We sell keepsakes and gifts, and want a small clear music box that shows its works while it plays. It will stand on shelves and bedside tables and be handled by adults and older children.

1. Volume: 100,000 a year.
2. Size and mass: at most 80 mm across, 45 mm high and 130 g.
3. Look: round, with the moving works visible from above and from all sides. Gold-toned trim.
4. Tune: a lullaby of eight bars in three-four time. It uses 13 pitches from C5 to C7, two at once at most, and some notes repeat on the next quaver. No note may be more than a quarter of a semitone (1.5%) out.
5. Tempo: one pass takes 12 to 20 s, from a full wind to the end.
6. Playing time: at least 2 minutes from a full wind, with the tune repeating. No battery.
7. Winding: by hand, without opening the box, with at most 0.1 N·m at full wind. Winding must not drive the tune. A strong hand that keeps turning at the end, with 0.5 N·m, must break nothing.
8. Standing: it plays on a flat table. Anything that turns outside the case clears the table by at least 1 mm.
9. Sound: clearly heard 3 m away in a quiet room, without amplification.
10. Handling: a hand pressing on the middle of the top with 50 N must not touch the works.
11. Environment: dry rooms at 10 to 35 °C. Fingers and settling dust are kept off the works; it need not be sealed.

---

## What the tune and the two minutes demand

The tune needs tuned steel teeth plucked by pins on a turning drum. Eight bars are 48 quavers. With the upbeat and a pause before the repeat I give the drum 54 rows, so at 16 s a turn a quaver lasts 0.3 s. A pin that meets a tooth still ringing would silence it, so quickly repeated notes get a second or third tooth: 13 pitches become 18 teeth.

Two minutes at 16 s a turn is 7.5 turns of the drum. A mainspring drives it. Its load cases are 85 N·mm, which is the 64 N·mm of a full wind with a margin, and 500 N·mm from a hand that winds on.

## Choices that shape the box

| Choice | Taken | Alternative | Why the alternative loses |
|---|---|---|---|
| Winding | key under the floor, upright arbor | key through the side | puts a hole and a key in the clear wall, which must show the works all round |
| Speed control | friction brake with swinging weights | air fan | drag grows with speed squared, so tempo would change by √(64/11.5) = 2.4 times; 12 to 20 s allows 1.67 |
| Step-up | three stages, 854:1 | drum gear straight to the worm wheel's pinion, 5.75 × 26 = 150:1 | the brake would turn at 525 rpm, and its weights feel 1/33 of the force |
| Spring length | 500 mm | 400 mm of the same strip | about 123 s, with nothing left for scatter |
| Case | acrylic | glass of the same walls | 26 cm³ × 1.3 g/cm³ adds 34 g and takes about 100 g past 130 g |

The heights add up from the table: 8.2 mm for the key, 2 floor, 1.7 bosses, 3 bedplate, 19 movement, 2.4 air, 2 window and 2.15 rim crown, or 40.45 mm. The rim is 70 mm across.

## A spring that winds without moving the drum

The strip is 8 × 0.2 mm. At 1,200 MPa it gives 1,200 × 8 × 0.2²/6 = 64 N·mm. About 465 mm of it works, at 2π × 206,000 × 0.00533/465 = 14.8 N·mm a turn. I estimate that the tune keeps time down to 11.5 N·mm, so the arbor makes 52.5/14.8 = 3.5 useful turns. The bevels (36 to 13 teeth) make that 9.8 turns of the drum, or about 155 s.

A six-toothed ratchet on the arbor pushes aside four pawls on the drive bevel during winding, and drives them in play. Two pawls bear at a time, and the next pair is never more than 30° away. The pawls are nylon strips 0.9 mm thick and about 6.8 mm long. They bend 0.55 mm, a strain of 3 × 0.9 × 0.55/(2 × 6.8²) = 1.6%, so they need no springs.

The key's thread tightens in winding, and winding ends when the coils close on the arbor.

## Pins, teeth and pitch

The brass drum is 13 mm across, so its rows are π × 13/54 = 0.76 mm apart. Its 51 pins stand 0.36 mm high and reach about 0.15 mm past the tooth tips. They lift a tooth by up to about 0.7 mm before it slips off.

The comb is 1.5 mm hardened steel, with teeth 0.5 mm wide at a pitch of 0.9 mm. Its slits end on a slant, which makes the bass teeth longer. The six lowest teeth keep a weight near the tip, so they reach their notes without being longer still. A 0.05 mm film under each weight meets the pin first and stills the tooth.

Sound passes through the comb's seat, the bedplate and three bosses into the floor. All these joints are screwed.

## Holding the tempo

The train is 46/8 × 40/7 × 26 = 854. At 3,000 rpm the drum takes 854 × 60/3,000 = 17 s a turn.

The wheel must drive the worm, which a shallow thread would prevent. The lead is 1.1 mm on a pitch diameter of 0.85 mm, or 22°. At the 1.6 mm crest it is only 12°, so the wheel's teeth have radial flanks that bear deep in the groove. The worm is polished and oiled.

A rubber rotor on the worm has two weights that swing out about 0.5 mm and rub in a cup. I estimate 3,340 rpm at full wind and 3,020 near the end, or 15.3 to 17 s a turn.

## Pieces at 100,000 a year

| Pieces | Material | Process | What it asks of the shape |
|---|---|---|---|
| Case, window | acrylic | injection moulded | draft, edge gates |
| Rim | ABS, gold coated | moulded | straight pull, 12 crush ribs |
| Bedplate, key | zinc, plated | die cast, drilled, tapped | draft; comb seat cored from below |
| Spring housing | steel DC01, plated | drawn, then pierced and trimmed | rounded corners |
| Governor bracket | steel DC01, plated | progressive die | reliefs beside bends |
| Ratchet | steel DC01 | pierced and blanked | web as wide as the sheet is thick |
| Mainspring | spring steel | coiled, eye drilled | tang bent at 0.9 mm radius |
| Drum shell | brass C260 | pins half sheared, strip curled | pins lower than the sheet is thick |
| Comb | tool steel O1 | blanked, relieved, slit, hardened, ground | slits as wide as the saw |
| Arbor, worm | free-cutting steel | turned | worm's thread before its fine pivots |
| Pivot screw | steel C10C | headed, thread rolled | slot in the end |
| Drum caps, worm wheel, brake cup | acetal | moulded | straight pull |
| Drive bevel, intermediate gear | nylon PA6 | moulded | each meshes with acetal, not its own kind |
| Rotor | NBR, 60 Shore A | press moulded | one outline |
| Spring washer, dampers | PET film | die cut | flat outline |

Bought parts are pan head screws to ISO 7045: three M2.5 × 8 for the movement, two M3 × 6 for the comb and one M2 × 3 for the bracket. A fourth boss in the floor carries no screw.

## Building it

1. In the upturned housing: greased spring, arbor, washer, ratchet, drive bevel. Set this motor on the bedplate and stake its two studs.
2. In the bracket: cup, worm with rotor, worm wheel, intermediate gear. Close the bracket's splayed side, screw it down and oil it.
3. Press the caps into the drum, mesh it, set its play with the pivot screw and squeeze the post's fork on the thread.
4. Glue the dampers to the comb, line it up with the pins under a wound spring, and tighten it.
5. Screw the movement to the floor and fit the key from below. Lay in the window, glue the ribs and press on the rim.

## Verdicts against the brief

| Need | Verdict |
|---|---|
| 1 Volume | met: every process suits 100,000 a year |
| 2 Size, mass | met: 70 × 40.45 mm; 100 to 115 g, to be weighed |
| 3 Look | met for the drum, the comb and the gears beside them, through a clear wall and top, and for the gold-coated rim; the ratchet, most of the spring and the brake's rotor are covered, which the buyer has yet to be asked about |
| 4 Tune | range and repeats met; pitch to be tested, above all on the six weighted teeth; 1.5% is only about 5 µm of a treble tooth's thickness, so each comb must be ground to pitch |
| 5 Tempo | to be tested; estimate 15.3 to 17 s |
| 6 Playing time | to be tested; 155 s by calculation |
| 7 Winding | 64 N·mm plus pawl drag of about 2 × 1.9 N × 2.6 mm = 10 N·mm, of the 100 allowed: met. Drum not driven forward: met; that the pawls' drag does not creep it backward: to be tested, with thinner pawls if it does. 0.5 N·m: to be tested, since the arbor's 2.3 mm neck would see 16 × 500/(π × 2.3³) = 209 MPa of shear, near yield; if it twists, neck and thread must be thicker |
| 8 Table | met: key clears by 2.2 mm, and by 2.1 with the arbor at its lowest |
| 9 Sound | to be tested |
| 10 Press on top | met: the window sags 1.1 mm of the 2.4 available |
| 11 Environment | fingers met: 1 mm round the key's hub, and the spare 3 mm hole narrows to 2.5 mm through the bedplate. Dust and 10 to 35 °C to be tested |

Cost is not worked out.

These weak spots come from my own choices and stay open:
- **Restart.** The fullest chord needs 16 to 17 N·mm from rest. Stopped there after about 140 s, the box will not restart without winding. Whether that will do is a question for the buyer.
- **Rubber.** Five points of hardness may shift the tempo by a tenth, from 17 to 18.7 s a turn, so the drawing must limit the hardness.
- **Worm.** It depends on polish, oil and a true centre distance; too wide a centre brings the teeth toward the shallow crest. The tolerance on that distance must be worked out before release.
- **Key.** Turned backward it unscrews, but if a strong hand has tightened it, the train feels that torque first: up to 500 N·mm, where it is drawn for 85. The key needs a grip that slips when turned backward, which isn't in the model yet.

design.py (build123d, millimetres) builds the pieces and their assembly, and ends with product, the parts list, where each made piece names the folder of its shop programs. Its other words: bodies: what moves as one, the first standing still; joins: how the copies of a body hold; joints: a tree, each at 0 in the pose drawn; couples: gears, screws, belts and cables; plucks: bent aside at the tip; springs: their two ends; order: each copy with the way it comes from, and how far; show: about six seconds of the product at work; teeth: the notes of a comb; in_place: wound, tied or threaded where it sits; yearly: how many are made in a year; spec: the ratings, loads, sizes and flows of such a product; lead: screwed in along its way. Part 1 of 2:

FILE: design.py
"""Round clear music box with an 18-note spring movement."""
from functools import cache
from itertools import accumulate
from math import acos, atan, atan2, cos, degrees, hypot, pi, radians, sin, sqrt, tan

from build123d import *


# Case: radii, and heights above the table
WALL, DRAFT = 2, 0.6
SKIRT_R, WALL_R, SHOULDER_Z, LEDGE = 33.6, 33.25, (8.8, 9.5), 0.25
FLOOR_Z, FLOOR_BOSS_D, FLOOR_BOSS_H = 8.2, 6, 1.7
WINDOW_Z, WINDOW_R = 36.3, 32.55
RIBS, RIB_D, RIB_GRIP, RIB_Z, RIM_PLAY = 12, 1.2, 0.06, (0.2, 1, 4.2), 0.3  # crush ribs in the rim grip the top of the wall
WINDOW_PLAY = 0.12  # the rim centres the window, and is pressed down until its lip clamps it
RIM_R, RIM_Z, BEAD_H, BEAD_STEP = 35, 32.5, 0.9, 0.25
CROWN_AT, CROWN_R = (31.7, 37.5), 2.95
KEY_HOLE_D, MOUNT_HOLE_D = 8, 2.9

# Movement: x and y from the bedplate's front left corner, z from its top face
BED_L, BED_W, BED_T, BED_CUT, BED_CORNERS = 50.5, 44.5, 3, (5.2, 11), (2, 10, 9, 12.6, 2)
BED_AT = Vector(-BED_L / 2, -21, FLOOR_Z + WALL + FLOOR_BOSS_H + BED_T)
BED_PARTING, BED_STEP, CAST_DRAFT, CAST_FILLET = -1.8, 0.25, 2, 0.4
MOUNTS, SPARE_MOUNT = [(2.4, 13.2), (47.3, 15.3), (31, 41.7)], (24, 2.3)
MOUNT_M, MOUNT_L, MOUNT_CHAMFER_D, BOSS_D, BOSS_H = 2.5, 8, 3.1, 5.2, 1.3
LAND = (26.5, 9.5)  # the front right corner is raised to the bosses' height, from here round the comb's seat
DRUM_WELL = (23.4, 23.4), (45.8, 38.4)

# Spring motor
ARBOR = Vector(12.6, 31.4)
HOUSING_R, HOUSING_FLAT, HOUSING_H, HOUSING_T = 12, 9.2, 16.8, 0.6
FLAT_ANGLES, HOUSING_CORNER, HOUSING_EDGE, FLANGE_R = (0, -72), 3, 1.8, 12.6
EARS, EAR_R = [(-9.7, -11.5), (10, 10.3)], 2.3
STUD_D, STUD_HEAD_D, STUD_HEAD_H, STUD_PLAY = 2, 2.8, 0.8, 0.1
SPRING_WINDOW = (-7.8, 5.4), (-2.4, 15.6)  # y and z
TONGUE_L, TONGUE_W = 2, 3  # on the window's edge, through the spring's eye
GEAR_GAP = (-4.7, 7.6, 7.5)  # the wall is cut away right of x, in front of y and below z
JOURNAL_D, TOP_D, ARBOR_TOP = 4, 3, 18.6
RUN, MOULDED_RUN, PIVOT_RUN = 0.06, 0.15, 0.1  # play of machined and of moulded bearings, and of the train's pivots
CORE_D, CORE_LEAD, ARBOR_FLAT, ARBOR_SLIT = 6, 0.4, 2, (1.5, 1.9)  # the flat drives the ratchet; the slit, beside the top pivot, takes the spring's tang
RATCHET_BORE, THRUST_D, THRUST_H = 5, 6.4, 0.7
RATCHET_Z, RATCHET_T, RATCHET_TEETH, RATCHET_ROOT, RATCHET_TIP = 5.05, 1.5, 6, 4, 4.6
PAWLS, PAWL_T, PAWL_H, PAWL_Z, SPOKE_W, SPOKE_H, SPOKE_Y = 4, 0.9, 1.9, 5, 2, 1.5, 1.8
WASHER_D, WASHER_BORE, WASHER_T, WASHER_Z = 18, 6.3, 0.3, 7.1  # lies on the drive bevel's ring, and keeps the coils off pawls and teeth
CLUTCH_R, DRIVE_TEETH_R = 8.2, (9.1, 11.05)
PAD_AT, PAD_D, PAD_H = (9.5, 0), 2.2, 3.35  # keeps the drive bevel up in mesh
KEY_M, KEY_THREAD, KEY_Z, KEY_RELIEF = 3, 5, -3.5, (2.3, 1.1)
KEY_D, KEY_H, KEY_SPAN, WING_H, WING_T, KEY_TAP = 6, 9.2, 22, 5, 2, (5.8, 7)
# Closed on the arbor, the spring bears 1,200 MPa and gives 64 N mm; the fullest chord stalls it at 16, 3.3 turns later
SPRING_T, SPRING_H, SPRING_Z, SPRING_STRESS, STEEL_E = 0.2, 8, 7.45, 1200, 206e3
COILS = list(accumulate([3.15] + [0.18] * 10 + [0.22] * 16))  # radius of each half turn; the first two are formed tight on the arbor
SPRING_START, TANG_AT, TANG_L, TANG_BEND = 84, 1.75, 4.4, 0.9  # the closed coils lock the tang in its slit
TAIL, EYE_AT, EYE_D = 12, 8, 3.5

# Drum: stations along x
DRUM = Vector(ARBOR.Y, 9.9)  # y and z of the axis
DRUM_PIVOT_D, THRUST_FACE_D, BEVEL_D, BEVEL_X, SPUR_X = 2.5, 4, 8.8, 21.95, (24.25, 25.75)
SHELL_D, SHELL_T, SHELL_X, SEAM, SEAM_ANGLE, NOTCH = 13, 0.6, (27, 44), 0.04, 123, (1.2, 1.8)
CAP_STEPS, CAP_D, CAP_T = [(15.6, SPUR_X[1], 26.3), (14.2, 26.3, SHELL_X[0])], 15.6, 1.3
PLUG_D, PLUG_L, PLUG_WALL = SHELL_D - 2 * SHELL_T + 0.08, 3, 1.2  # the caps are also shut in between housing and pivot screw
PIN_D, PIN_H, PIN_ROWS, FIRST_ROW = 0.5, 0.36, 54, 3.5  # half sheared from inside, one row a quaver
POST_X, POST_W, POST_R, FORK_GAP = (46.2, 50.2), 8.6, 3.3, 1.4
PIVOT_M, PIVOT_L, END_PLAY = 4, 5.1, 0.1
# The pivot screw's cone centres the drum, and is screwed in until the drum has 0.06 of end play and 0.02 of side play
CONE_D, CONE_L, CONE_ANGLE, CONE_OUT, DRUM_PLAY = 2.9, 1.5, 20, 0.3, 0.03

# Comb
NOTES = "C5 D5 E5 F5 G5 B5 D6 D6a E6 E6a E6b F6 G6 A6 A6a A6b B6 C7".split()  # a, b: twin teeth, for quick repeats
STEEL_SOUND = 5.12e6  # mm/s
TOOTH_PITCH, SLIT = 0.9, 0.4  # slits as wide as the thinnest saw
COMB_X, COMB_Y, COMB_Z, COMB_T, COMB_CORNER = 27.6, (0.9, 24.8), 10.05, 1.5, 1.5
COMB_W = len(NOTES) * TOOTH_PITCH - SLIT
ROOT_Y = (7.8, 12.9)  # the ends of the slits, at the bass and the treble side
# The relief under the teeth begins with a round. It runs out at the treble tips; the bass teeth keep a weight, with a lip for the pins
BASS, RELIEF_R, RELIEF_BACK, RELIEF_W, LIP_T, LIP_L = NOTES[:6], 1, 0.6, 11.5, 0.5, 2.2
DAMPER_L, DAMPER_T = 4, 0.05  # film under each weight: the pin meets it first, and stills the tooth
COMB_SCREWS, COMB_M, COMB_SCREW_L, COMB_HOLE_D = [(30.8, 4.6), (39.6, 7.3)], 3, 6, 3.4
SEAT_WALL, SEAT_TOP = 1.8, 5
# A lullaby of eight bars, one entry a quaver
TUNE = """E6 E6b G6+C5 - G5 E6 E6b - G6+C5 - E5 - E6a+G5 G6 C7+C5 - B6+G5 - B5 A6 A6b+D5 - G6+F5 - D6+G5 E6a
          F6+D5 - D6a+G5 - D6+F5 E6 F6+D5 - F5 - D6a+B5 F6 B6+G5 A6a G6+F5 - B6+G5 - C7+C5 - G5 - E6+E5""".split()

# Governor
WORM = Vector(11.5, 10.5)
BRACKET_T, BRACKET_BEND, BRACKET_H, BRACKET_Y = 0.8, 0.5, 18.6, 0.8
UPRIGHT_X, NECK_W, DISC_D, TAB_R, RELIEF = (6.6, 18.6), 8, 13, 1.6, 0.4
WHEEL_TAB_X, IDLER_TAB_X, SIDE_X = 8.9, 20.7, 26.4  # left faces
BASE_CORNER_Y, NOTCH_Y = 6.4, 12.8
BRACKET_SCREW, BRACKET_M, BRACKET_SCREW_L, BRACKET_HOLE_D = (20.4, 6.8), 2, 3, 2.4
PEGS, PEG_D, PEG_H, PEG_PLAY = [(9.8, 4.9), (22, 10.5)], 1.8, 1.7, 0.05
PIVOT_HOLE, PIVOT_STUB, PIVOT_LEAD, WORM_SLOT, HUB_D, IDLER_X = 1.3, 0.8, 0.15, 2, 2.6, (23, 23.85)
PIVOT_D, WHEEL_FLOAT = PIVOT_HOLE - PIVOT_RUN, 0.2  # the side is closed on the intermediate gear; the wheel floats
WORM_D, WORM_PITCH_D, WORM_CORE, WORM_GROOVE = 1.6, 0.85, 0.45, 0.62  # a lead of 22 degrees, polished and oiled, so that the wheel drives it
WORM_Z, WORM_START, WORM_TURNS, WORM_FLOAT = (-1.6, 17.2), 0.5, (-5, 3), 0.3  # turns below and above the wheel's axis
WORM_FOOT_HOLE, FOOT_FUNNEL_D, ROTOR_SEAT_D, WORM_TOP_D = 0.5, 1.4, 1, 0.6  # the foot pivot is as thick as the core
WORM_POINT_D = 0.2  # both pivots are pointed; the wheel thrusts the worm up, on to the top one
CUP_D, CUP_H, CUP_WALL, CUP_TOP, CUP_DRAFT = 12.4, 4.8, 0.7, 1.8, 2.5
STUB_D, STUB_HEAD_D, STUB_HEAD_H = 1.8, 2.4, 0.4
# The rotor sits on the worm's shoulder. Its weights swing out 0.5 and reach the cup at about 3,000 rpm: 16 s a tune, 155 s a full wind
ROTOR_Z, ROTOR_H, ROTOR_HUB_R, ROTOR_BORE = 12.7, 2.5, 1.6, 0.85
WEIGHT_R, WEIGHT_ARC, ARM_T = (2.6, 4.9), 160, 0.8

# Gears: module, teeth, profile shift, addendum in modules, thinning for backlash
PRESSURE, WORM_PRESSURE = radians(20), radians(15)
DRIVE_BEVEL, DRUM_BEVEL = (0.6, 36, -0.25, 0.95, 0.08), (0.6, 13, 0.25, 0.9, 0.05)
DRUM_GEAR, IDLER_PINION = (0.375, 46, 0, 0.95, 0.1), (0.375, 8, 0.5, 0.8, 0)
IDLER_WHEEL, WHEEL_PINION = (0.28, 40, -0.5, 1, 0.07), (0.28, 7, 0.5, 0.8, 0)
WORM_WHEEL, WORM_WHEEL_T, WHEEL_SLANT, WHEEL_PHASE = (0.35, 26, -0.1, 0.45, 0.06), 0.8, 0.2, 178.9  # only the driving flank slants, so that the mould draws
WHEEL_PRESSURE = 0  # radial flanks: the tips bear deep in the worm's groove, where its lead is steep, and the crest runs clear
LEAD = pi * WORM_WHEEL[0]
WHEEL = Vector(WORM.Y + (WORM_PITCH_D + WORM_WHEEL[0] * WORM_WHEEL[1]) / 2, 4.95)  # y and z of the axis

UP = (Align.CENTER, Align.CENTER, Align.MIN)
ELBOW = BRACKET_BEND + BRACKET_T


def centres(a, b):
    """Centre distance of two spur gears."""
    return a[0] * ((a[1] + b[1]) / 2 + a[2] + b[2])


def bearing(a, b):
    """Direction from a to b, in degrees."""
    return degrees(atan2(b.Y - a.Y, b.X - a.X))


def ray(r, angle):
    return Vector(r, 0).rotate(Axis.Z, angle)


def idler_axis():
    """y and z at which the intermediate gear meshes with both neighbours."""
    near, far, span = centres(IDLER_WHEEL, WHEEL_PINION), centres(DRUM_GEAR, IDLER_PINION), (DRUM - WHEEL).length
    return WHEEL + ray(near, bearing(WHEEL, DRUM) + degrees(acos((near**2 + span**2 - far**2) / (2 * near * span))))


IDLER = idler_axis()


def turned(*points):
    """A solid of revolution about z through (radius, z) points."""
    with BuildPart() as part:
        with BuildSketch(Plane.XZ):
            Polygon(*points)
        revolve(axis=Axis.Z)
    return part.part


def stepped(*steps):
    """A shaft along z from (diameter, from, to) steps."""
    corners = [(d / 2, z) for d, *ends in steps for z in ends]
    return turned((0, corners[0][1]), *corners, (0, corners[-1][1]))


def frustum(d, start, end, draft):
    """A boss or a core pin along z, d across at its start and thinner toward its end."""
    return turned((0, start), (d / 2, start), (d / 2 - abs(end - start) * tan(radians(draft)), end), (0, end))


def box_between(a, b):
    """The corners of a rectangle from a to b."""
    return a, (b[0], a[1]), b, (a[0], b[1])


def root_radius(module, teeth, shift, *_):
    return module * (teeth / 2 + shift - 1.25)


def tooth(module, teeth, shift, addendum, thinning, pressure=PRESSURE):
    """One involute tooth that points along x."""
    pitch = module * teeth / 2
    base, foot, tip = pitch * cos(pressure), pitch + module * (shift - 1.6), pitch + module * (shift + addendum)
    start = max(base, foot + 0.01)
    involute = lambda r: tan(a := acos(min(base / r, 1))) - a
    half = (module * (pi / 2 + 2 * shift * tan(pressure)) - thinning) / (2 * pitch) + involute(pitch)
    sides = [[ray(r, side * degrees(half - involute(r))) for r in (foot, start, (start + tip) / 2, tip)] for side in (1, -1)]
    with BuildSketch() as outline:
        with BuildLine():
            for points in sides:
                Line(*points[:2])
                ThreePointArc(*points[1:])
            for end in (0, -1):
                Line(sides[0][end], sides[1][end])
        make_face()
    return outline.face()


def spur(gear, angle, gap=False):
    """A spur gear's outline, with a tooth (or a gap) toward that angle."""
    one = tooth(*gear)
    with BuildSketch() as outline:
        Circle(root_radius(*gear))
        with PolarLocations(0, gear[1], angle + gap * 180 / gear[1]):
            add(one)
    return outline.sketch


def bevel(gear, mate, angle):
    """Straight bevel teeth on their root cone, which hangs from its apex at the origin."""
    module, teeth = gear[:2]
    cone, reach = atan(teeth / mate[1]), module * hypot(teeth, mate[1]) / 2
    back = Plane((0, 0, -reach / cos(cone)), x_dir=(cos(cone), 0, sin(cone)), z_dir=(-sin(cone), 0, cos(cone)))
    on_back_cone = (module, teeth / cos(cone), *gear[2:])
    section = (back * tooth(*on_back_cone)).outer_wire()
    one = Solid.make_loft([section.scale(f, about=(0, 0, 0)) for f in (0.7, 1.2)], ruled=True)
    root = back.from_local_coords((root_radius(*on_back_cone), 0, 0)) * 1.3
    with BuildPart() as part:
        add(turned((0, 0), (root.X, root.Z), (root.X, 2 * root.Z), (0, 2 * root.Z)))
        with PolarLocations(0, teeth, angle):
            add(one)
    return part.part


TOP_R = WALL_R - (WINDOW_Z - SHOULDER_Z[1]) * tan(radians(DRAFT))  # the outside of the wall's top


def make_case():
    lean = tan(radians(DRAFT))
    floor, ledge = FLOOR_Z + WALL, FLOOR_Z + WALL + FLOOR_BOSS_H
    inside, skirt = WALL_R - WALL - 0.1, SKIRT_R - WALL + 0.2
    with BuildPart() as case:
        add(turned((0, FLOOR_Z), (skirt - FLOOR_Z * lean, FLOOR_Z), (skirt, 0), (SKIRT_R, 0),
                   (SKIRT_R - SHOULDER_Z[0] * lean, SHOULDER_Z[0]), (WALL_R, SHOULDER_Z[1]),
                   (TOP_R, WINDOW_Z - 0.4), (TOP_R - 0.2, WINDOW_Z),
                   (inside + (WINDOW_Z - ledge) * lean, WINDOW_Z), (inside, ledge), (inside - LEDGE, ledge - LEDGE), (inside - 2 * LEDGE, floor), (0, floor)))
        fillet(case.edges().filter_by(GeomType.CIRCLE).filter_by_position(Axis.Z, FLOOR_Z - 0.1, FLOOR_Z + 0.1), WALL / 4)
        with Locations(Pos(BED_AT.X, BED_AT.Y)):
            with Locations(*MOUNTS, SPARE_MOUNT):
                add(frustum(FLOOR_BOSS_D, floor, ledge, 5))
            with Locations(*MOUNTS, SPARE_MOUNT):
                add(frustum(MOUNT_HOLE_D + 0.1, ledge, FLOOR_Z, 1), mode=Mode.SUBTRACT)
            with Locations(ARBOR):
                add(frustum(KEY_HOLE_D, floor, FLOOR_Z, 1), mode=Mode.SUBTRACT)
    return case.part


def make_window():
    with BuildPart() as window:
        add(frustum(2 * WINDOW_R, 0, WALL, 1))
    return window.part


def make_rim():
    """Its own z is the height above its lower edge."""
    centre, lip = Vector(CROWN_AT[0], CROWN_AT[1] - RIM_Z), WINDOW_Z + WALL - RIM_Z
    mouth, side = (centre.X - sqrt(CROWN_R**2 - (lip - centre.Y) ** 2), lip), centre + ray(CROWN_R, 2)
    (foot, crest, step), seat = RIB_Z, WINDOW_R + WINDOW_PLAY
    bore = (TOP_R + RIM_PLAY + 0.05, 0), (TOP_R + RIM_PLAY, step), (seat + 0.1, step), (seat, step + 0.2), (seat - 0.02, lip)
    with BuildPart() as rim:
        with BuildSketch(Plane.XZ):
            with BuildLine():
                ThreePointArc(mouth, centre + ray(CROWN_R, 90), side)
                Polyline(side, (RIM_R - BEAD_STEP, BEAD_H + BEAD_STEP), (RIM_R - 0.02, BEAD_H), (RIM_R, 0), *bore, mouth)
            make_face()
        revolve(axis=Axis.Z)
        with PolarLocations(TOP_R - RIB_GRIP + RIB_D / 2, RIBS):
            add(turned((0, foot), (RIB_D / 6, foot), (RIB_D / 2, crest), (RIB_D / 2, step), (0, step)))
    return rim.part


def root_y(x):
    """Where the comb's teeth begin, at x from its bass side."""
    return ROOT_Y[0] + (ROOT_Y[1] - ROOT_Y[0]) * x / COMB_W


def post(staked):
    """The forked post; staking closes the fork on the pivot screw and locks it."""
    r, gap = (POST_R, FORK_GAP) if staked else (POST_R + 0.08, FORK_GAP + 0.5)
    with BuildPart() as fork:
        with BuildSketch(Plane.YZ.offset(POST_X[0] - 1)):
            Polygon((DRUM.X - POST_W / 2, 0), (DRUM.X + POST_W / 2, 0), DRUM + ray(r, 6), DRUM + ray(r, 174))
            with Locations(DRUM):
                Circle(r)
                Polygon((gap / 2, 1), (gap / 2 + 0.2, r + 1), (-gap / 2 - 0.2, r + 1), (-gap / 2, 1), mode=Mode.SUBTRACT)
        extrude(amount=POST_X[1] - POST_X[0] + 2)
        with BuildSketch():
            with Locations((sum(POST_X) / 2, DRUM.X)):
                Rectangle(POST_X[1] - POST_X[0] + 0.4, 2 * POST_W)
        extrude(amount=2 * DRUM.Y, taper=1, mode=Mode.INTERSECT)
    return fork.part


def bedplate_casting(staked=True):
    """The bedplate before its holes are drilled; its studs and fork as cast, or as staked."""
    with BuildSketch() as plan:
        with BuildLine():
            FilletPolyline((BED_CUT[0], 0), (BED_L, 0), (BED_L, BED_W), (0, BED_W), (0, BED_CUT[1]), radius=BED_CORNERS, close=True)
        make_face()
    with BuildSketch() as seat:
        left, right = COMB_X - 0.1, COMB_X + COMB_W + 0.1
        Polygon((left, COMB_Y[0]), (right, COMB_Y[0]), (right, ROOT_Y[1] - RELIEF_BACK), (left, ROOT_Y[0] - RELIEF_BACK))
        fillet(seat.vertices(), COMB_CORNER)
    with BuildSketch() as pocket:
        add(seat.sketch)
        offset(amount=-SEAT_WALL + 0.2, kind=Kind.INTERSECTION)
        fillet(pocket.vertices(), 1)
    with BuildSketch() as foot:
        add(plan.sketch)
        offset(amount=-BED_STEP)
    with BuildPart() as bed:
        extrude(plan.sketch.moved(Pos(0, 0, BED_PARTING)), BOSS_H - BED_PARTING, dir=(0, 0, 1), taper=CAST_DRAFT)
        with BuildSketch():
            Rectangle(3 * BED_L, 3 * BED_W)
            with Locations(*MOUNTS, SPARE_MOUNT):
                Circle(BOSS_D / 2, mode=Mode.SUBTRACT)
            with Locations(MOUNTS[0]):  # runs out at the left edge
                Rectangle(BOSS_D, BOSS_D, align=(Align.MAX, Align.CENTER), mode=Mode.SUBTRACT)
            (left, front), back = SPARE_MOUNT, MOUNTS[1][1]
            Polygon((left, 0), (BED_L, 0), (BED_L, back), (COMB_X + COMB_W, back), LAND, (LAND[0], front + BOSS_D / 2), (left, front + BOSS_D / 2), mode=Mode.SUBTRACT)
        extrude(amount=BOSS_H, mode=Mode.SUBTRACT)
        extrude(foot.sketch.moved(Pos(0, 0, BED_PARTING)), BED_T + BED_PARTING, dir=(0, 0, -1), taper=CAST_DRAFT)
        # comb seat, cored from below
        extrude(seat.sketch.moved(Pos(0, 0, COMB_Z)), COMB_Z, dir=(0, 0, -1), taper=-1)
        fillet(bed.faces().filter_by(Plane.XY).filter_by_position(Axis.Z, BOSS_H - 0.1, BOSS_H + 0.1).sort_by(SortBy.AREA)[-1].inner_wires().sort_by(SortBy.LENGTH)[-1].edges(), CAST_FILLET)
        extrude(pocket.sketch.moved(Pos(0, 0, -BED_T)), BED_T + COMB_Z - SEAT_TOP, dir=(0, 0, 1), taper=2.5, mode=Mode.SUBTRACT)
        fillet(bed.edges(Select.LAST).group_by(Axis.Z)[-1], CAST_FILLET)
        with BuildSketch(Plane.XY.offset(-BED_T)) as well:
            Polygon(*box_between(*DRUM_WELL))
            fillet(well.vertices(), 1.5)
        extrude(amount=BED_T, taper=4, mode=Mode.SUBTRACT)
        add(post(staked))
        with Locations(ARBOR):
            add(frustum(THRUST_D, 0, THRUST_H, 5))
            with Locations(PAD_AT):
                add(frustum(PAD_D, 0, PAD_H, CAST_DRAFT))
        with Locations(*PEGS):
            peg = frustum(PEG_D, 0, PEG_H, 1)
            add(peg.fillet(PEG_D / 2 - 0.15, peg.edges().sort_by(Axis.Z)[-1:]))
        head = turned((0, 0), (STUD_HEAD_D / 2, 0), (STUD_HEAD_D / 2, STUD_HEAD_H - 0.15), (STUD_D / 2, STUD_HEAD_H), (0, STUD_HEAD_H))
        with Locations(*[ARBOR + ear for ear in EARS]):
            add(frustum(STUD_D, 0, HOUSING_T + (0 if staked else head.volume / (pi * STUD_D**2 / 4)), 1))
            if staked:
                add(Pos(0, 0, HOUSING_T) * head)
    return bed.part

def make_bedplate(staked=True):
    with BuildPart() as bed:
        add(bedplate_casting(staked))
        with Locations(Pos(0, 0, BOSS_H)), Locations(*MOUNTS, SPARE_MOUNT):
            CounterSinkHole(MOUNT_M / 2, MOUNT_CHAMFER_D / 2, BED_T + BOSS_H, 90)
        with Locations(Pos(0, 0, COMB_Z)), Locations(*COMB_SCREWS):
            Hole(COMB_M / 2, SEAT_TOP)
        with Locations(BRACKET_SCREW):
            Hole(BRACKET_M / 2, BED_T)
        with Locations(ARBOR):
            Hole(JOURNAL_D / 2, BED_T)
        with Locations(WORM):  # foot bearing, with a funnel that finds the pivot and holds its oil
            r, floor = WORM_FOOT_HOLE / 2, WORM_Z[0] - WORM_FLOAT / 2
            add(turned((0, 0), (FOOT_FUNNEL_D / 2, 0), (r, r - FOOT_FUNNEL_D / 2), (r, floor), (0, floor - 0.6 * r)), mode=Mode.SUBTRACT)
        with Locations(Plane.YZ.offset(sum(POST_X) / 2)), Locations(DRUM):
            Hole(PIVOT_M / 2, POST_X[1] - POST_X[0])
    return bed.part


def housing_form(inset):
    """The drawn cup on its plate: its outside, or with an inset of one thickness its inside."""
    plate = HOUSING_T - inset
    with BuildPart() as form:
        with BuildSketch(Plane.XY.offset(plate)) as plan:
            Circle(HOUSING_R - inset)
            for angle in FLAT_ANGLES:
                with Locations(Rot(0, 0, angle) * Pos(HOUSING_FLAT - inset, 0)):
                    Rectangle(HOUSING_R, 2 * HOUSING_R, align=(Align.MIN, Align.CENTER), mode=Mode.SUBTRACT)
            fillet([v for v in plan.vertices() if v.X > -HOUSING_R / 2], HOUSING_CORNER - inset)
        extrude(amount=HOUSING_H - HOUSING_T)
        fillet(form.edges().group_by(Axis.Z)[-1], HOUSING_EDGE - inset)
        with Locations((0, 0, plate)):
            Cylinder(2.5 * HOUSING_R, 8 + inset, align=(Align.CENTER, Align.CENTER, Align.MAX))
        fillet(form.faces().filter_by(Plane.XY).sort_by(Axis.Z)[1].inner_wires()[0].edges(), HOUSING_T + inset)
    return form.part


def spring_window():
    """The window's corners in y and z, with the tongue that anchors the spring."""
    edge, middle = SPRING_WINDOW[0][0], SPRING_Z + SPRING_H / 2
    low, *corners = box_between((edge, middle - TONGUE_W / 2), (edge + TONGUE_L, middle + TONGUE_W / 2))
    return *box_between(*SPRING_WINDOW), *corners[::-1], low


def make_spring_housing():
    with BuildPart() as housing:
        add(housing_form(0))
        add(housing_form(HOUSING_T), mode=Mode.SUBTRACT)
        with BuildSketch(Plane.XY.offset(-1)):
            Circle(FLANGE_R)
            for x, y in EARS:
                spread = degrees(acos((FLANGE_R - EAR_R) / hypot(x, y)))
                a, b = (degrees(atan2(y, x)) + side * spread for side in (-1, 1))
                Polygon(ray(FLANGE_R, a), ray(EAR_R, a) + (x, y), ray(EAR_R, b) + (x, y), ray(FLANGE_R, b))
            with Locations(*EARS):
                Circle(EAR_R)
        extrude(amount=HOUSING_H + 2, mode=Mode.INTERSECT)
        with Locations(GEAR_GAP):
            Box(30, 30, 10, align=(Align.MIN, Align.MAX, Align.MAX), mode=Mode.SUBTRACT)
        with BuildSketch(Plane.YZ):
            Polygon(*spring_window())
        extrude(amount=-FLANGE_R, mode=Mode.SUBTRACT)
        with Locations(Plane.YZ.offset(HOUSING_FLAT)), Locations((0, DRUM.Y)):
            Hole(DRUM_PIVOT_D / 2, 2)
        with Locations(*EARS):
            Hole((STUD_D + STUD_PLAY) / 2, 2)
        Hole(TOP_D / 2)
    return housing.part


TANG_ANGLE = degrees(acos((TANG_AT - TANG_BEND) / (COILS[0] - TANG_BEND)))
FLAT_ANGLE = SPRING_START + TANG_ANGLE


def spring_line():
    """The strip's middle line, from the tang clockwise outward to the tail."""
    with BuildLine() as line:
        arc = CenterArc(ray(COILS[0] - TANG_BEND, SPRING_START), TANG_BEND, FLAT_ANGLE, -TANG_ANGLE, mode=Mode.PRIVATE)
        Line(arc @ 0 - (arc % 0) * TANG_L, arc @ 0)
        add(arc)
        for r in COILS:
            arc = JernArc(arc @ 1, arc % 1, r, -180)
        Line(arc @ 1, arc @ 1 + (arc % 1) * TAIL)
    return line.wire()


def spring_eye():
    """The middle of the eye in the tail, and the way through it."""
    line = spring_line()
    return Plane(line @ 1 + (line % 1) * (EYE_AT - TAIL), z_dir=(line % 1).rotate(Axis.Z, 90))


def make_mainspring():
    line = spring_line()
    with BuildPart() as spring:
        with BuildSketch(Plane(line @ 0, x_dir=(0, 0, 1), z_dir=line % 0)):
            Rectangle(SPRING_H, SPRING_T)
        sweep(path=line)
        with Locations(spring_eye()):
            Hole(EYE_D / 2, SPRING_T)
    return spring.part


def make_spring_washer():
    with BuildPart() as washer:
        Cylinder(WASHER_D / 2, WASHER_T, align=UP)
        Hole(WASHER_BORE / 2)
    return washer.part


CORE_Z = (RATCHET_Z + RATCHET_T + 0.05, HOUSING_H - HOUSING_T - 0.35)
ARBOR_PROFILE = [  # radius and z, from the key's thread up
    (KEY_M / 2 - 0.35, KEY_Z - KEY_THREAD), (KEY_M / 2, KEY_Z - KEY_THREAD + 0.35), (KEY_M / 2, KEY_Z - KEY_RELIEF[1]),
    (KEY_RELIEF[0] / 2, KEY_Z - KEY_RELIEF[1]), (KEY_RELIEF[0] / 2, KEY_Z), ((JOURNAL_D - RUN) / 2, KEY_Z),
    ((JOURNAL_D - RUN) / 2, RATCHET_Z), (RATCHET_BORE / 2 - RUN, RATCHET_Z), (RATCHET_BORE / 2 - RUN, CORE_Z[0]),
    (CORE_D / 2, CORE_Z[0]), (CORE_D / 2, CORE_Z[1] - CORE_LEAD), (CORE_D / 2 - CORE_LEAD, CORE_Z[1]), ((TOP_D - 2 * RUN) / 2, CORE_Z[1]),
    ((TOP_D - 2 * RUN) / 2, ARBOR_TOP - 0.4), (TOP_D / 2 - 0.45, ARBOR_TOP)]


def make_arbor():
    with BuildPart() as arbor:
        add(turned((0, KEY_Z - KEY_THREAD), *ARBOR_PROFILE, (0, ARBOR_TOP)))
        with BuildSketch(Plane.XZ):
            Polygon(*box_between((ARBOR_FLAT, RATCHET_Z), (CORE_D, CORE_Z[0])))
            Polygon(*box_between((ARBOR_SLIT[0], SPRING_Z), (ARBOR_SLIT[1], CORE_Z[1])))
        extrude(amount=CORE_D, both=True, mode=Mode.SUBTRACT)
    return arbor.part


def make_ratchet():
    step = 360 / RATCHET_TEETH
    ramp = degrees(acos(RATCHET_ROOT / RATCHET_TIP))
    with BuildPart() as ratchet:
        with BuildSketch():
            Circle(RATCHET_ROOT)
            for k in range(RATCHET_TEETH):
                Polygon((0, 0), ray(RATCHET_TIP, k * step), ray(RATCHET_ROOT, k * step + ramp))
        extrude(amount=RATCHET_T)
        with BuildSketch():
            Circle(RATCHET_BORE / 2)
            with Locations(Rot(0, 0, FLAT_ANGLE) * Pos(ARBOR_FLAT + RUN, 0)):
                Rectangle(RATCHET_BORE, RATCHET_BORE, align=(Align.MIN, Align.CENTER), mode=Mode.SUBTRACT)
        extrude(amount=RATCHET_T, mode=Mode.SUBTRACT)
    return ratchet.part


PAWL = (RATCHET_ROOT + 0.05, -CLUTCH_R + 0.9), (RATCHET_ROOT + 0.05 + PAWL_T, -0.03)


def make_drive_bevel():
    under, (inner, outer) = PAWL_Z - SPOKE_H, DRIVE_TEETH_R
    with BuildPart() as gear:
        with Locations((0, 0, DRUM.Y)):
            add(bevel(DRIVE_BEVEL, DRUM_BEVEL, 180 / DRIVE_BEVEL[1]))
        add(turned((inner, under), (outer, under), (outer, DRUM.Y), (inner, DRUM.Y)), mode=Mode.INTERSECT)
        add(turned(*box_between((CLUTCH_R, under), (inner, WASHER_Z))))
        add(turned((0, THRUST_H + 0.05), (THRUST_D / 2 - 0.1, THRUST_H + 0.05), (THRUST_D / 2, PAWL_Z), (0, PAWL_Z)))
        with BuildSketch(Plane.XY.offset(under)):  # spokes
            with PolarLocations(0, PAWLS):
                Polygon(*box_between((0, SPOKE_Y - SPOKE_W / 2), (CLUTCH_R + 0.1, SPOKE_Y + SPOKE_W / 2)))
        extrude(amount=SPOKE_H)
        with BuildSketch(Plane.XY.offset(PAWL_Z)):  # pawls
            with PolarLocations(0, PAWLS):
                Polygon(*box_between(*PAWL))
        extrude(amount=PAWL_H)
        Hole((JOURNAL_D + MOULDED_RUN) / 2)
    return gear.part


def key_casting():
    """Its own z = 0 is the face that bears on the arbor's shoulder."""
    with BuildPart() as key:
        with BuildSketch(Plane.XZ):
            with Locations((0, WING_H / 2 - KEY_H)):
                SlotOverall(KEY_SPAN, WING_H)
        extrude(amount=WING_T / 2, both=True)
        fillet(key.edges().filter_by(Plane.XZ), 0.6)
        add(stepped((KEY_D, -KEY_H, 0)))
    return key.part


def make_key():
    tapped, drilled = KEY_TAP
    with BuildPart() as key:
        add(key_casting())
        core = (KEY_M - 0.5) / 2
        add(turned((0, 0), (KEY_M / 2, 0), (KEY_M / 2, -tapped), (core, -tapped), (core, -drilled), (0, -drilled - 0.6 * core)), mode=Mode.SUBTRACT)
    return key.part


def tooth_x(note):
    """Middle of a tooth, from the comb's bass side."""
    return NOTES.index(note) * TOOTH_PITCH + (TOOTH_PITCH - SLIT) / 2


PINS = [(FIRST_ROW + k, COMB_X + tooth_x(note)) for k, chord in enumerate(TUNE) for note in chord.split("+") if note in NOTES]


def make_drum_shell():
    """The drum's pieces lie along their own z, which is the movement's x. The seam is at angle 0."""
    outside, inside = SHELL_D / 2, SHELL_D / 2 - SHELL_T
    with BuildPart() as shell:
        add(turned(*box_between((inside, SHELL_X[0]), (outside, SHELL_X[1]))))
        with BuildSketch(Plane.YZ), Locations((0, SHELL_X[0])):
            Rectangle(SEAM, SHELL_X[1], align=(Align.CENTER, Align.MIN))
            SlotOverall(2 * NOTCH[1], NOTCH[0], rotation=90)
        extrude(amount=SHELL_D, mode=Mode.SUBTRACT)
        with Locations([Rot(0, 0, row * 360 / PIN_ROWS) * Pos(0, 0, x) * Plane.YZ.location for row, x in PINS]):
            add(stepped((PIN_D, outside - 0.1, outside + PIN_H)))
            add(stepped((PIN_D, inside - 0.1, inside + PIN_H)), mode=Mode.SUBTRACT)
    return shell.part


def plug(start, way):
    """The end of a cap that is pressed into the shell, with its lead-in."""
    end = start + way * PLUG_L
    return turned((0, start), (PLUG_D / 2, start), (PLUG_D / 2, end - way * 0.5), (PLUG_D / 2 - 0.2, end), (0, end))


def make_geared_cap():
    wall, end = ARBOR.X + HOUSING_FLAT, SHELL_X[0] + PLUG_L
    with BuildPart() as cap:
        with Locations(Pos(0, 0, ARBOR.X) * Rot(180, 0, 0)):
            add(bevel(DRUM_BEVEL, DRIVE_BEVEL, 90))
        add(stepped((BEVEL_D, BEVEL_X, SPUR_X[0])), mode=Mode.INTERSECT)
        with BuildSketch(Plane.XY.offset(SPUR_X[0])):
            add(spur(DRUM_GEAR, bearing(DRUM, IDLER)))
        extrude(amount=SPUR_X[1] - SPUR_X[0])
        add(stepped((DRUM_PIVOT_D - PIVOT_RUN, wall - HOUSING_T, wall + DRUM_PLAY), (THRUST_FACE_D, wall + DRUM_PLAY, BEVEL_X)))
        add(stepped(*CAP_STEPS))
        add(plug(SHELL_X[0], 1))
        with Locations(Rot(0, 0, SEAM_ANGLE) * Pos(SHELL_D / 2 - SHELL_T, 0, SHELL_X[0])):  # key in the shell's notch
            Box(2 * SHELL_T, NOTCH[0] - 0.06, NOTCH[1] / 2, align=UP)
        add(frustum(PLUG_D - 2 * PLUG_WALL, end, SPUR_X[1] - 0.2, 2), mode=Mode.SUBTRACT)
        add(frustum(3.6, SPUR_X[1], BEVEL_X + 1.3, 3), mode=Mode.SUBTRACT)
    return cap.part


def make_plain_cap():
    face, back = SHELL_X[1], SHELL_X[1] + CAP_T
    with BuildPart() as cap:
        add(stepped((CAP_D, face, back)))
        fillet(cap.edges().sort_by(Axis.Z)[-1], 0.4)
        add(plug(face, -1))
        add(frustum(PLUG_D - 2 * PLUG_WALL, face - PLUG_L, face, 2), mode=Mode.SUBTRACT)
        fillet(cap.edges(Select.LAST).sort_by(Axis.Z)[-1], CAST_FILLET)
        add(frustum(CONE_D, back + CONE_OUT - DRUM_PLAY, face - 0.1, CONE_ANGLE), mode=Mode.SUBTRACT)
    return cap.part


PIVOT_SLOT = (0.6, 1)  # width and depth


def make_pivot_screw():
    """Its own z = 0 is the foot of its cone."""
    r = PIVOT_M / 2
    with BuildPart() as screw:
        add(turned((0, 0), (r - 0.4, 0), (r, 0.4), (r, PIVOT_L - 0.4), (r - 0.4, PIVOT_L), (0, PIVOT_L)))
        add(frustum(CONE_D, 0, -CONE_L, CONE_ANGLE))
        with Locations((0, 0, PIVOT_L - PIVOT_SLOT[1])):
            Box(2 * PIVOT_M, *PIVOT_SLOT, align=UP, mode=Mode.SUBTRACT)
    return screw.part


def hertz(note):
    return 440 * 2 ** (("C D EF G A B".index(note[0]) - 9) / 12 + int(note[1]) - 4)


SLITS = [tooth_x(note) + TOOTH_PITCH / 2 for note in NOTES[:-1]]
LIP_Y, ROOT_SLANT = COMB_Y[1] - LIP_L, degrees(atan2(ROOT_Y[1] - ROOT_Y[0], COMB_W))


def relief(note):
    """From and to, in y, in the middle of that tooth."""
    start = root_y(tooth_x(note)) - RELIEF_BACK
    return start, start + RELIEF_W if note in BASS else COMB_Y[1] + 2 * RELIEF_R


def pitch(note, t, slices=400):
    """The frequency of that tooth, if its relief leaves t: it is bent by its own inertia until its shape settles."""
    start, end = relief(note)
    step = (COMB_Y[1] - start) / slices
    heights, shape = [], [1] * slices
    for y in (COMB_Y[1] - (k + 0.5) * step for k in reversed(range(slices))):
        rise = max(RELIEF_R - min(y - start, end - y), 0)
        h = COMB_T if rise > RELIEF_R else t + RELIEF_R - sqrt(RELIEF_R**2 - rise**2)
        heights.append(min(h, LIP_T) if y > LIP_Y else h)
    for _ in range(4):
        moments = [0, *accumulate(accumulate(h * v / shape[-1] for h, v in zip(heights[::-1], shape[::-1])))][-2::-1]
        shape = [0, *accumulate(accumulate(12 * m / h**3 * step**4 for m, h in zip(moments, heights)))][:-1]
    return STEEL_SOUND / sqrt(shape[-1]) / (2 * pi)


@cache
def thickness(note):
    """What is left over the relief when the tooth rings at its note."""
    t = LIP_T
    for _ in range(8):
        t *= (hertz(note) / pitch(note, t)) ** 0.7
    return round(t, 3)


def make_comb():
    """Its own x = 0 is the bass side, and z = 0 the face that lies on the seat."""
    with BuildPart() as comb:
        with BuildSketch() as plan:
            Polygon(*box_between((0, COMB_Y[0]), (COMB_W, COMB_Y[1])))
            fillet(plan.vertices().group_by(Axis.Y)[0], COMB_CORNER)
            with Locations(*[(x - COMB_X, y) for x, y in COMB_SCREWS]):
                Circle(COMB_HOLE_D / 2, mode=Mode.SUBTRACT)
            with Locations(*[(x, root_y(x)) for x in SLITS]):
                Rectangle(SLIT, COMB_Y[1], align=(Align.CENTER, Align.MIN), mode=Mode.SUBTRACT)
        extrude(amount=COMB_T)
        with Locations((0, LIP_Y)):
            Box(COMB_W, LIP_L, COMB_T - LIP_T, align=Align.MIN, mode=Mode.SUBTRACT)
        for note in NOTES:
            start, end = relief(note)
            with BuildSketch(Plane.YZ.offset(tooth_x(note))), Locations((start, COMB_T - thickness(note))):
                RectangleRounded(end - start, 3 * RELIEF_R, RELIEF_R, align=(Align.MIN, Align.MAX))
            extrude(amount=TOOTH_PITCH / 2 / cos(radians(ROOT_SLANT)), dir=ray(1, ROOT_SLANT), both=True, mode=Mode.SUBTRACT)
    return comb.part


def make_damper():
    """Its own origin is the middle of its free end."""
    with BuildPart() as damper:
        Box(TOOTH_PITCH - SLIT, DAMPER_L, DAMPER_T, align=(Align.CENTER, Align.MAX, Align.MIN))
    return damper.part


# The base's edges at which the upright, the side, and the two tabs are bent up, anticlockwise
FOLDS = [[(x, BRACKET_Y + ELBOW) for x in UPRIGHT_X],
         [(SIDE_X - BRACKET_BEND, y) for y in (NOTCH_Y, IDLER.X + TAB_R)],
         [(IDLER_TAB_X + ELBOW, IDLER.X + side * TAB_R) for side in (1, -1)],
         [(WHEEL_TAB_X - BRACKET_BEND, WHEEL.X + side * TAB_R) for side in (-1, 1)]]


def bracket_faces():
    """Outlines of base and top (x, y), upright (x, z), and side and tabs (y, z)."""
    front, side, idler, wheel = FOLDS
    right, rear, left = side[0][0] - RELIEF, idler[1][0] + RELIEF, wheel[0][0] - RELIEF
    neck = WORM.X - NECK_W / 2, WORM.X + NECK_W / 2
    with BuildSketch() as base:
        Polygon(*front, (right, BASE_CORNER_Y), (right, NOTCH_Y), *side, *idler, (rear, idler[1][1]), (rear, NOTCH_Y),
                (left, NOTCH_Y), (left, wheel[0][1]), *wheel, (UPRIGHT_X[0], wheel[1][1]))
        SlotCenterPoint((WORM.X, NOTCH_Y), WORM, WORM_SLOT, mode=Mode.SUBTRACT)  # the worm comes in here, with its rotor on
        for places, d in (([BRACKET_SCREW], BRACKET_HOLE_D), (PEGS, PEG_D + PEG_PLAY)):
            with Locations(*places):
                Circle(d / 2, mode=Mode.SUBTRACT)
    with BuildSketch() as top:
        Polygon(*box_between((neck[0], BRACKET_Y + ELBOW), (neck[1], WORM.Y)))
        with Locations(WORM):
            Circle(DISC_D / 2)
            Circle((STUB_D + STUD_PLAY) / 2, mode=Mode.SUBTRACT)
    with BuildSketch() as upright:
        Polygon((UPRIGHT_X[0], ELBOW), (UPRIGHT_X[1], ELBOW), (neck[1], BRACKET_H - ELBOW), (neck[0], BRACKET_H - ELBOW))
    with BuildSketch() as wall:
        Polygon((NOTCH_Y, ELBOW), (IDLER.X + TAB_R, ELBOW), IDLER + (TAB_R, 0), IDLER + ray(TAB_R, 135), (NOTCH_Y, WHEEL.Y + 0.6))
        with Locations(IDLER):
            Circle(TAB_R)
        with Locations(IDLER, WHEEL):
            Circle(PIVOT_HOLE / 2, mode=Mode.SUBTRACT)
    tabs = []
    for axis in (IDLER, WHEEL):
        with BuildSketch() as tab:
            Polygon(*box_between((axis.X - TAB_R, ELBOW), (axis.X + TAB_R, axis.Y)))
            with Locations(axis):
                Circle(TAB_R)
                Circle(PIVOT_HOLE / 2, mode=Mode.SUBTRACT)
        tabs.append(tab.face())
    return base.face(), top.face(), upright.face(), wall.face(), *tabs


def elbow(a, b, z, way=1, angle=90):
    """The bend that turns the sheet's edge from a to b up (or down); z is the sheet's underside."""
    along = Vector(b) - Vector(a)
    edge = Face(Wire.make_polygon([(*a, z), (*b, z), (*b, z + BRACKET_T), (*a, z + BRACKET_T)]))
    return Solid.revolve(edge, angle, Axis((*a, z + (ELBOW if way > 0 else -BRACKET_BEND)), along * -way))


def make_governor_bracket():
    base, top, upright, *walls = bracket_faces()
    under = BRACKET_H - BRACKET_T
    with BuildPart() as bracket:
        extrude(base, BRACKET_T, dir=(0, 0, 1))
        for a, b in FOLDS:
            add(elbow(a, b, 0))
        extrude(Plane.XZ.offset(-BRACKET_Y) * upright, BRACKET_T, dir=(0, 1, 0))
        add(elbow(*[(WORM.X + side * NECK_W / 2, BRACKET_Y + ELBOW) for side in (-1, 1)], under, -1))
        extrude(Plane.XY.offset(under) * top, BRACKET_T, dir=(0, 0, 1))
        for wall, x in zip(walls, (SIDE_X, IDLER_TAB_X, WHEEL_TAB_X)):
            extrude(Plane.YZ.offset(x) * wall, BRACKET_T, dir=(1, 0, 0))
    return bracket.part

def pivots(start, end):
    """A gear's axle along z, with a lead-in at each end."""
    r = PIVOT_D / 2
    return turned((0, start), (r - PIVOT_LEAD, start), (r, start + PIVOT_LEAD), (r, end - PIVOT_LEAD), (r - PIVOT_LEAD, end), (0, end))


def make_intermediate_gear():
    left, right = IDLER_TAB_X + BRACKET_T + END_PLAY, SIDE_X - END_PLAY
    with BuildPart() as gear:
        add(pivots(left - PIVOT_STUB, right + PIVOT_STUB))
        add(stepped((HUB_D, left, IDLER_X[0])))
        with BuildSketch(Plane.XY.offset(IDLER_X[0])):
            add(spur(IDLER_WHEEL, bearing(IDLER, WHEEL)))
        extrude(amount=IDLER_X[1] - IDLER_X[0])
        with BuildSketch(Plane.XY.offset(IDLER_X[1])):
            add(spur(IDLER_PINION, bearing(IDLER, DRUM), gap=True))
        extrude(amount=right - IDLER_X[1])
    return gear.part


def make_worm_wheel():
    left, right, pinion = WHEEL_TAB_X + BRACKET_T + END_PLAY, SIDE_X - END_PLAY, IDLER_X[0] - 0.4
    (module, teeth, shift, addendum, thinning), face = WORM_WHEEL, WORM.X - WORM_WHEEL_T / 2
    slant = degrees(WHEEL_SLANT / (module * teeth))
    thick, thin = (tooth(module, teeth, shift, addendum, thinning + less, WHEEL_PRESSURE).outer_wire() for less in (0, WHEEL_SLANT))
    one = Solid.make_loft([Pos(0, 0, face) * thick, Pos(0, 0, face + WORM_WHEEL_T) * Rot(0, 0, slant) * thin], ruled=True)
    with BuildPart() as gear:
        add(pivots(left - PIVOT_STUB, right + PIVOT_STUB + WHEEL_FLOAT))  # the worm thrusts the wheel to the left
        add(stepped((HUB_D, left + WHEEL_FLOAT, face), (2 * root_radius(*WORM_WHEEL), face, face + WORM_WHEEL_T)))
        add(frustum(HUB_D + 0.4, WORM.X, pinion, DRAFT))
        with PolarLocations(0, teeth, WHEEL_PHASE):
            add(one)
        with BuildSketch(Plane.XY.offset(pinion)):
            add(spur(WHEEL_PINION, bearing(WHEEL, IDLER), gap=True))
        extrude(amount=right - pinion)
    return gear.part


def groove_width(d):
    """Width of the worm's groove at that diameter."""
    return WORM_GROOVE + (d - WORM_PITCH_D) * tan(WORM_PRESSURE)


def pointed(d, end, way):
    """Radius and z of a pivot's point, from its end inward."""
    return [(WORM_POINT_D / 2, end), (d / 2, end + way * (d - WORM_POINT_D) / 2)]


WORM_FOOT = [*pointed(WORM_CORE, WORM_Z[0], 1), (WORM_CORE / 2, WORM_START), (WORM_D / 2, WORM_START)]
WORM_HEAD = [*pointed(WORM_TOP_D, WORM_Z[1], -1), (WORM_TOP_D / 2, ROTOR_Z + ROTOR_H + 0.3), (ROTOR_SEAT_D / 2, ROTOR_Z + ROTOR_H),
             (ROTOR_SEAT_D / 2, ROTOR_Z), (WORM_D / 2, ROTOR_Z)]


def make_worm():
    over = WORM_D + 0.1
    with BuildPart() as groove:  # one turn, which faces +x at the height of the wheel's axis
        with BuildSketch(Plane.XZ):
            Polygon(*[(d / 2, WHEEL.Y + side * groove_width(d) / 2) for d, side in ((WORM_CORE + 0.01, -1), (over, -1), (over, 1), (WORM_CORE + 0.01, 1))])
        sweep(path=Edge.make_helix(LEAD, LEAD, WORM_PITCH_D / 2, (0, 0, WHEEL.Y)), is_frenet=True)
    with BuildPart() as worm:
        add(turned((0, WORM_Z[0]), *WORM_FOOT, *WORM_HEAD[::-1], (0, WORM_Z[1])))
        for turn in range(*WORM_TURNS):
            add(groove.part.moved(Pos(0, 0, turn * LEAD)), mode=Mode.SUBTRACT)
    return worm.part


def make_rotor():
    with BuildPart() as rotor:
        with BuildSketch(Plane.XZ):
            Polygon(*box_between((WEIGHT_R[0], 0), (WEIGHT_R[1], ROTOR_H)))
        revolve(axis=Axis.Z, revolution_arc=WEIGHT_ARC)
        add(rotor.part.rotate(Axis.Z, 180))
        with BuildSketch():
            Circle(ROTOR_HUB_R)
            with PolarLocations(0, 2):
                Rectangle(sum(WEIGHT_R) / 2, ARM_T, align=Align.MIN)
        extrude(amount=ROTOR_H)
        Hole(ROTOR_BORE / 2)
    return rotor.part


def make_brake_cup(staked=True):
    """Its own z = 0 is the face under the bracket's top."""
    with BuildPart() as head:
        add(stepped((STUB_HEAD_D, BRACKET_T, BRACKET_T + STUB_HEAD_H)))
        fillet(head.edges().sort_by(Axis.Z)[-1], STUB_HEAD_H - 0.05)
    with BuildPart() as cup:
        add(frustum(CUP_D, -CUP_H, 0, 1))
        add(frustum(CUP_D - 2 * CUP_WALL, -CUP_H, -CUP_TOP, CUP_DRAFT), mode=Mode.SUBTRACT)
        fillet(cup.edges(Select.LAST).sort_by(Axis.Z)[-1], CAST_FILLET)
        add(stepped((STUB_D, 0, BRACKET_T + (0 if staked else head.part.volume / (pi * STUB_D**2 / 4)))))
        if staked:
            add(head.part)
        r, floor = (WORM_TOP_D + PIVOT_RUN) / 2, WORM_Z[1] + WORM_FLOAT - BRACKET_H + BRACKET_T
        add(turned((0, -CUP_TOP), (r + 0.3, -CUP_TOP), (r, 0.3 - CUP_TOP), (r, floor), (0, floor)), mode=Mode.SUBTRACT)
    return cup.part


def make_screw(d, length, head_d, head_h):
    """ISO 7045 pan head screw with a cross recess."""
    with BuildPart() as screw:
        with BuildSketch(Plane.XZ):
            with BuildLine():
                Polyline((0, head_h), (0, -length), (0.38 * d, -length), (d / 2, 0.12 * d - length), (d / 2, 0), (head_d / 2, 0), (head_d / 2, 0.5 * head_h))
                TangentArc((0, head_h), (head_d / 2, 0.5 * head_h), tangent=(1, 0))
            make_face()
        revolve(axis=Axis.Z)
        for plane in (Plane.XZ, Plane.YZ):
            with BuildSketch(plane):
                Polygon((-0.5 * d, head_h), (-0.15 * d, 0.3 * head_h), (0.15 * d, 0.3 * head_h), (0.5 * d, head_h))
            extrude(amount=0.11 * d, both=True, mode=Mode.SUBTRACT)
    return screw.part


def at(x, y, z=0):
    """A point of the movement, in the case."""
    return BED_AT + (x, y, z)


def along_x(axis, x=0):
    """The place of a piece that turns about an axis along x."""
    return Pos(at(x, axis.X, axis.Y)) * Plane.YZ.location


if __name__ == "__main__":
    mount_screw, comb_screw = make_screw(MOUNT_M, MOUNT_L, 5, 2.1), make_screw(COMB_M, COMB_SCREW_L, 5.6, 2.4)
    damper = make_damper()
    assembly = Compound(children=[
        Location() * make_case(),  # Case-1
        Pos(0, 0, WINDOW_Z) * make_window(),  # Window-1
        Pos(0, 0, RIM_Z) * make_rim(),  # Rim-1
        Pos(BED_AT) * make_bedplate(),  # Bedplate-1
        *[Pos(at(x, y, FLOOR_Z - BED_AT.Z)) * Rot(180, 0, 0) * mount_screw for x, y in MOUNTS],  # Mounting screw
        Pos(BED_AT + ARBOR) * make_spring_housing(),  # Spring housing-1
        Pos(at(ARBOR.X, ARBOR.Y, SPRING_Z + SPRING_H / 2)) * make_mainspring(),  # Mainspring-1
        Pos(at(ARBOR.X, ARBOR.Y, WASHER_Z)) * make_spring_washer(),  # Spring washer-1
        Pos(BED_AT + ARBOR) * Rot(0, 0, FLAT_ANGLE) * make_arbor(),  # Arbor-1
        Pos(at(ARBOR.X, ARBOR.Y, RATCHET_Z)) * make_ratchet(),  # Ratchet-1
        Pos(BED_AT + ARBOR) * make_drive_bevel(),  # Drive bevel-1
        Pos(at(ARBOR.X, ARBOR.Y, KEY_Z)) * Rot(0, 0, 90) * make_key(),  # Key-1
        along_x(DRUM) * Rot(0, 0, SEAM_ANGLE) * make_drum_shell(),  # Drum shell-1
        along_x(DRUM) * make_geared_cap(),  # Geared cap-1
        along_x(DRUM) * make_plain_cap(),  # Plain cap-1
        along_x(DRUM, SHELL_X[1] + CAP_T + CONE_OUT) * make_pivot_screw(),  # Pivot screw-1
        Pos(at(COMB_X, 0, COMB_Z)) * make_comb(),  # Comb-1
        *[Pos(at(COMB_X + tooth_x(note), COMB_Y[1] - DAMPER_T, COMB_Z - DAMPER_T)) * damper for note in BASS],  # Damper
        *[Pos(at(x, y, COMB_Z + COMB_T)) * Rot(0, 0, 30) * comb_screw for x, y in COMB_SCREWS],  # Comb screw
        Pos(BED_AT) * make_governor_bracket(),  # Governor bracket-1
        Pos(at(*BRACKET_SCREW, BRACKET_T)) * make_screw(BRACKET_M, BRACKET_SCREW_L, 4, 1.6),  # Bracket screw-1
        along_x(IDLER) * make_intermediate_gear(),  # Intermediate gear-1
        along_x(WHEEL) * make_worm_wheel(),  # Worm wheel-1
        Pos(BED_AT + WORM) * Rot(0, 0, 90) * make_worm(),  # Worm-1
        Pos(at(WORM.X, WORM.Y, ROTOR_Z)) * make_rotor(),  # Rotor-1
        Pos(at(WORM.X, WORM.Y, BRACKET_H - BRACKET_T)) * make_brake_cup(),  # Brake cup-1
    ])


def made(folder, material, finish, **more):
    return {"folder": folder, "material": material, "finish": finish, **more}


X, Z = [1, 0, 0], [0, 0, 1]
DOWN, LEFT = [0, 0, -1], [-1, 0, 0]
SPRING_ENDS = [at(ARBOR.X, ARBOR.Y, SPRING_Z + SPRING_H / 2) + end for end in (ray(TANG_AT, FLAT_ANGLE), spring_eye().origin)]
FILMS = [f"Damper-{k + 1}" for k in range(len(BASS))]
product = {
    "name": "Music box",
    "yearly": 100000,
    "pieces": {
        "Case": made("case", "acrylic", "clear"),
        "Window": made("window", "acrylic", "clear"),
        "Rim": made("rim", "ABS", "gold"),
        "Bedplate": made("bedplate", "zinc", "gold", set=True),
        "Spring housing": made("spring_housing", "steel DC01", "gold"),
        "Mainspring": made("mainspring", "spring steel", "blackened steel", flexible=True),
        "Spring washer": made("spring_washer", "PET", "black plastic"),
        "Arbor": made("arbor", "free-cutting steel 11SMnPb30", "nickel",
                      threads=[{"male": True, "d": KEY_M, "pitch": 0.5, "from": [0, 0, KEY_Z - KEY_RELIEF[1]], "to": [0, 0, KEY_Z - KEY_THREAD]}]),
        "Ratchet": made("ratchet", "steel DC01", "zinc steel"),
        "Drive bevel": made("drive_bevel", "PA6", "#3a3630 plastic"),
        "Key": made("key", "zinc", "gold", threads=[{"male": False, "d": KEY_M, "pitch": 0.5, "from": [0, 0, 0], "to": [0, 0, -KEY_TAP[0]]}]),
        "Drum shell": made("drum_shell", "brass C260", "brass"),
        "Geared cap": made("geared_cap", "acetal (POM)", "#c9a92c plastic"),
        "Plain cap": made("plain_cap", "acetal (POM)", "#c9a92c plastic"),
        "Pivot screw": made("pivot_screw", "cold-heading steel C10C", "nickel",
                            threads=[{"male": True, "d": PIVOT_M, "pitch": 0.7, "from": [0, 0, 0], "to": [0, 0, PIVOT_L]}]),
        "Comb": made("comb", "tool steel O1", "dark grey steel"),
        "Damper": made("damper", "PET", "white plastic", flexible=True),
        "Governor bracket": made("governor_bracket", "steel DC01", "gold", set=True),
        "Intermediate gear": made("intermediate_gear", "PA6", "#c9a92c plastic"),
        "Worm wheel": made("worm_wheel", "acetal (POM)", "#c9a92c plastic"),
        "Worm": made("worm", "free-cutting steel 11SMnPb30", "nickel"),
        "Rotor": made("rotor", "rubber NBR", "black rubber"),
        "Brake cup": made("brake_cup", "acetal (POM)", "#c9a92c plastic", set=True),
        "Mounting screw": {"bought": f"ISO7045 M{MOUNT_M}x{MOUNT_L}", "finish": "nickel"},
        "Comb screw": {"bought": f"ISO7045 M{COMB_M}x{COMB_SCREW_L}", "finish": "nickel"},
        "Bracket screw": {"bought": f"ISO7045 M{BRACKET_M}x{BRACKET_SCREW_L}", "finish": "nickel"},
    },
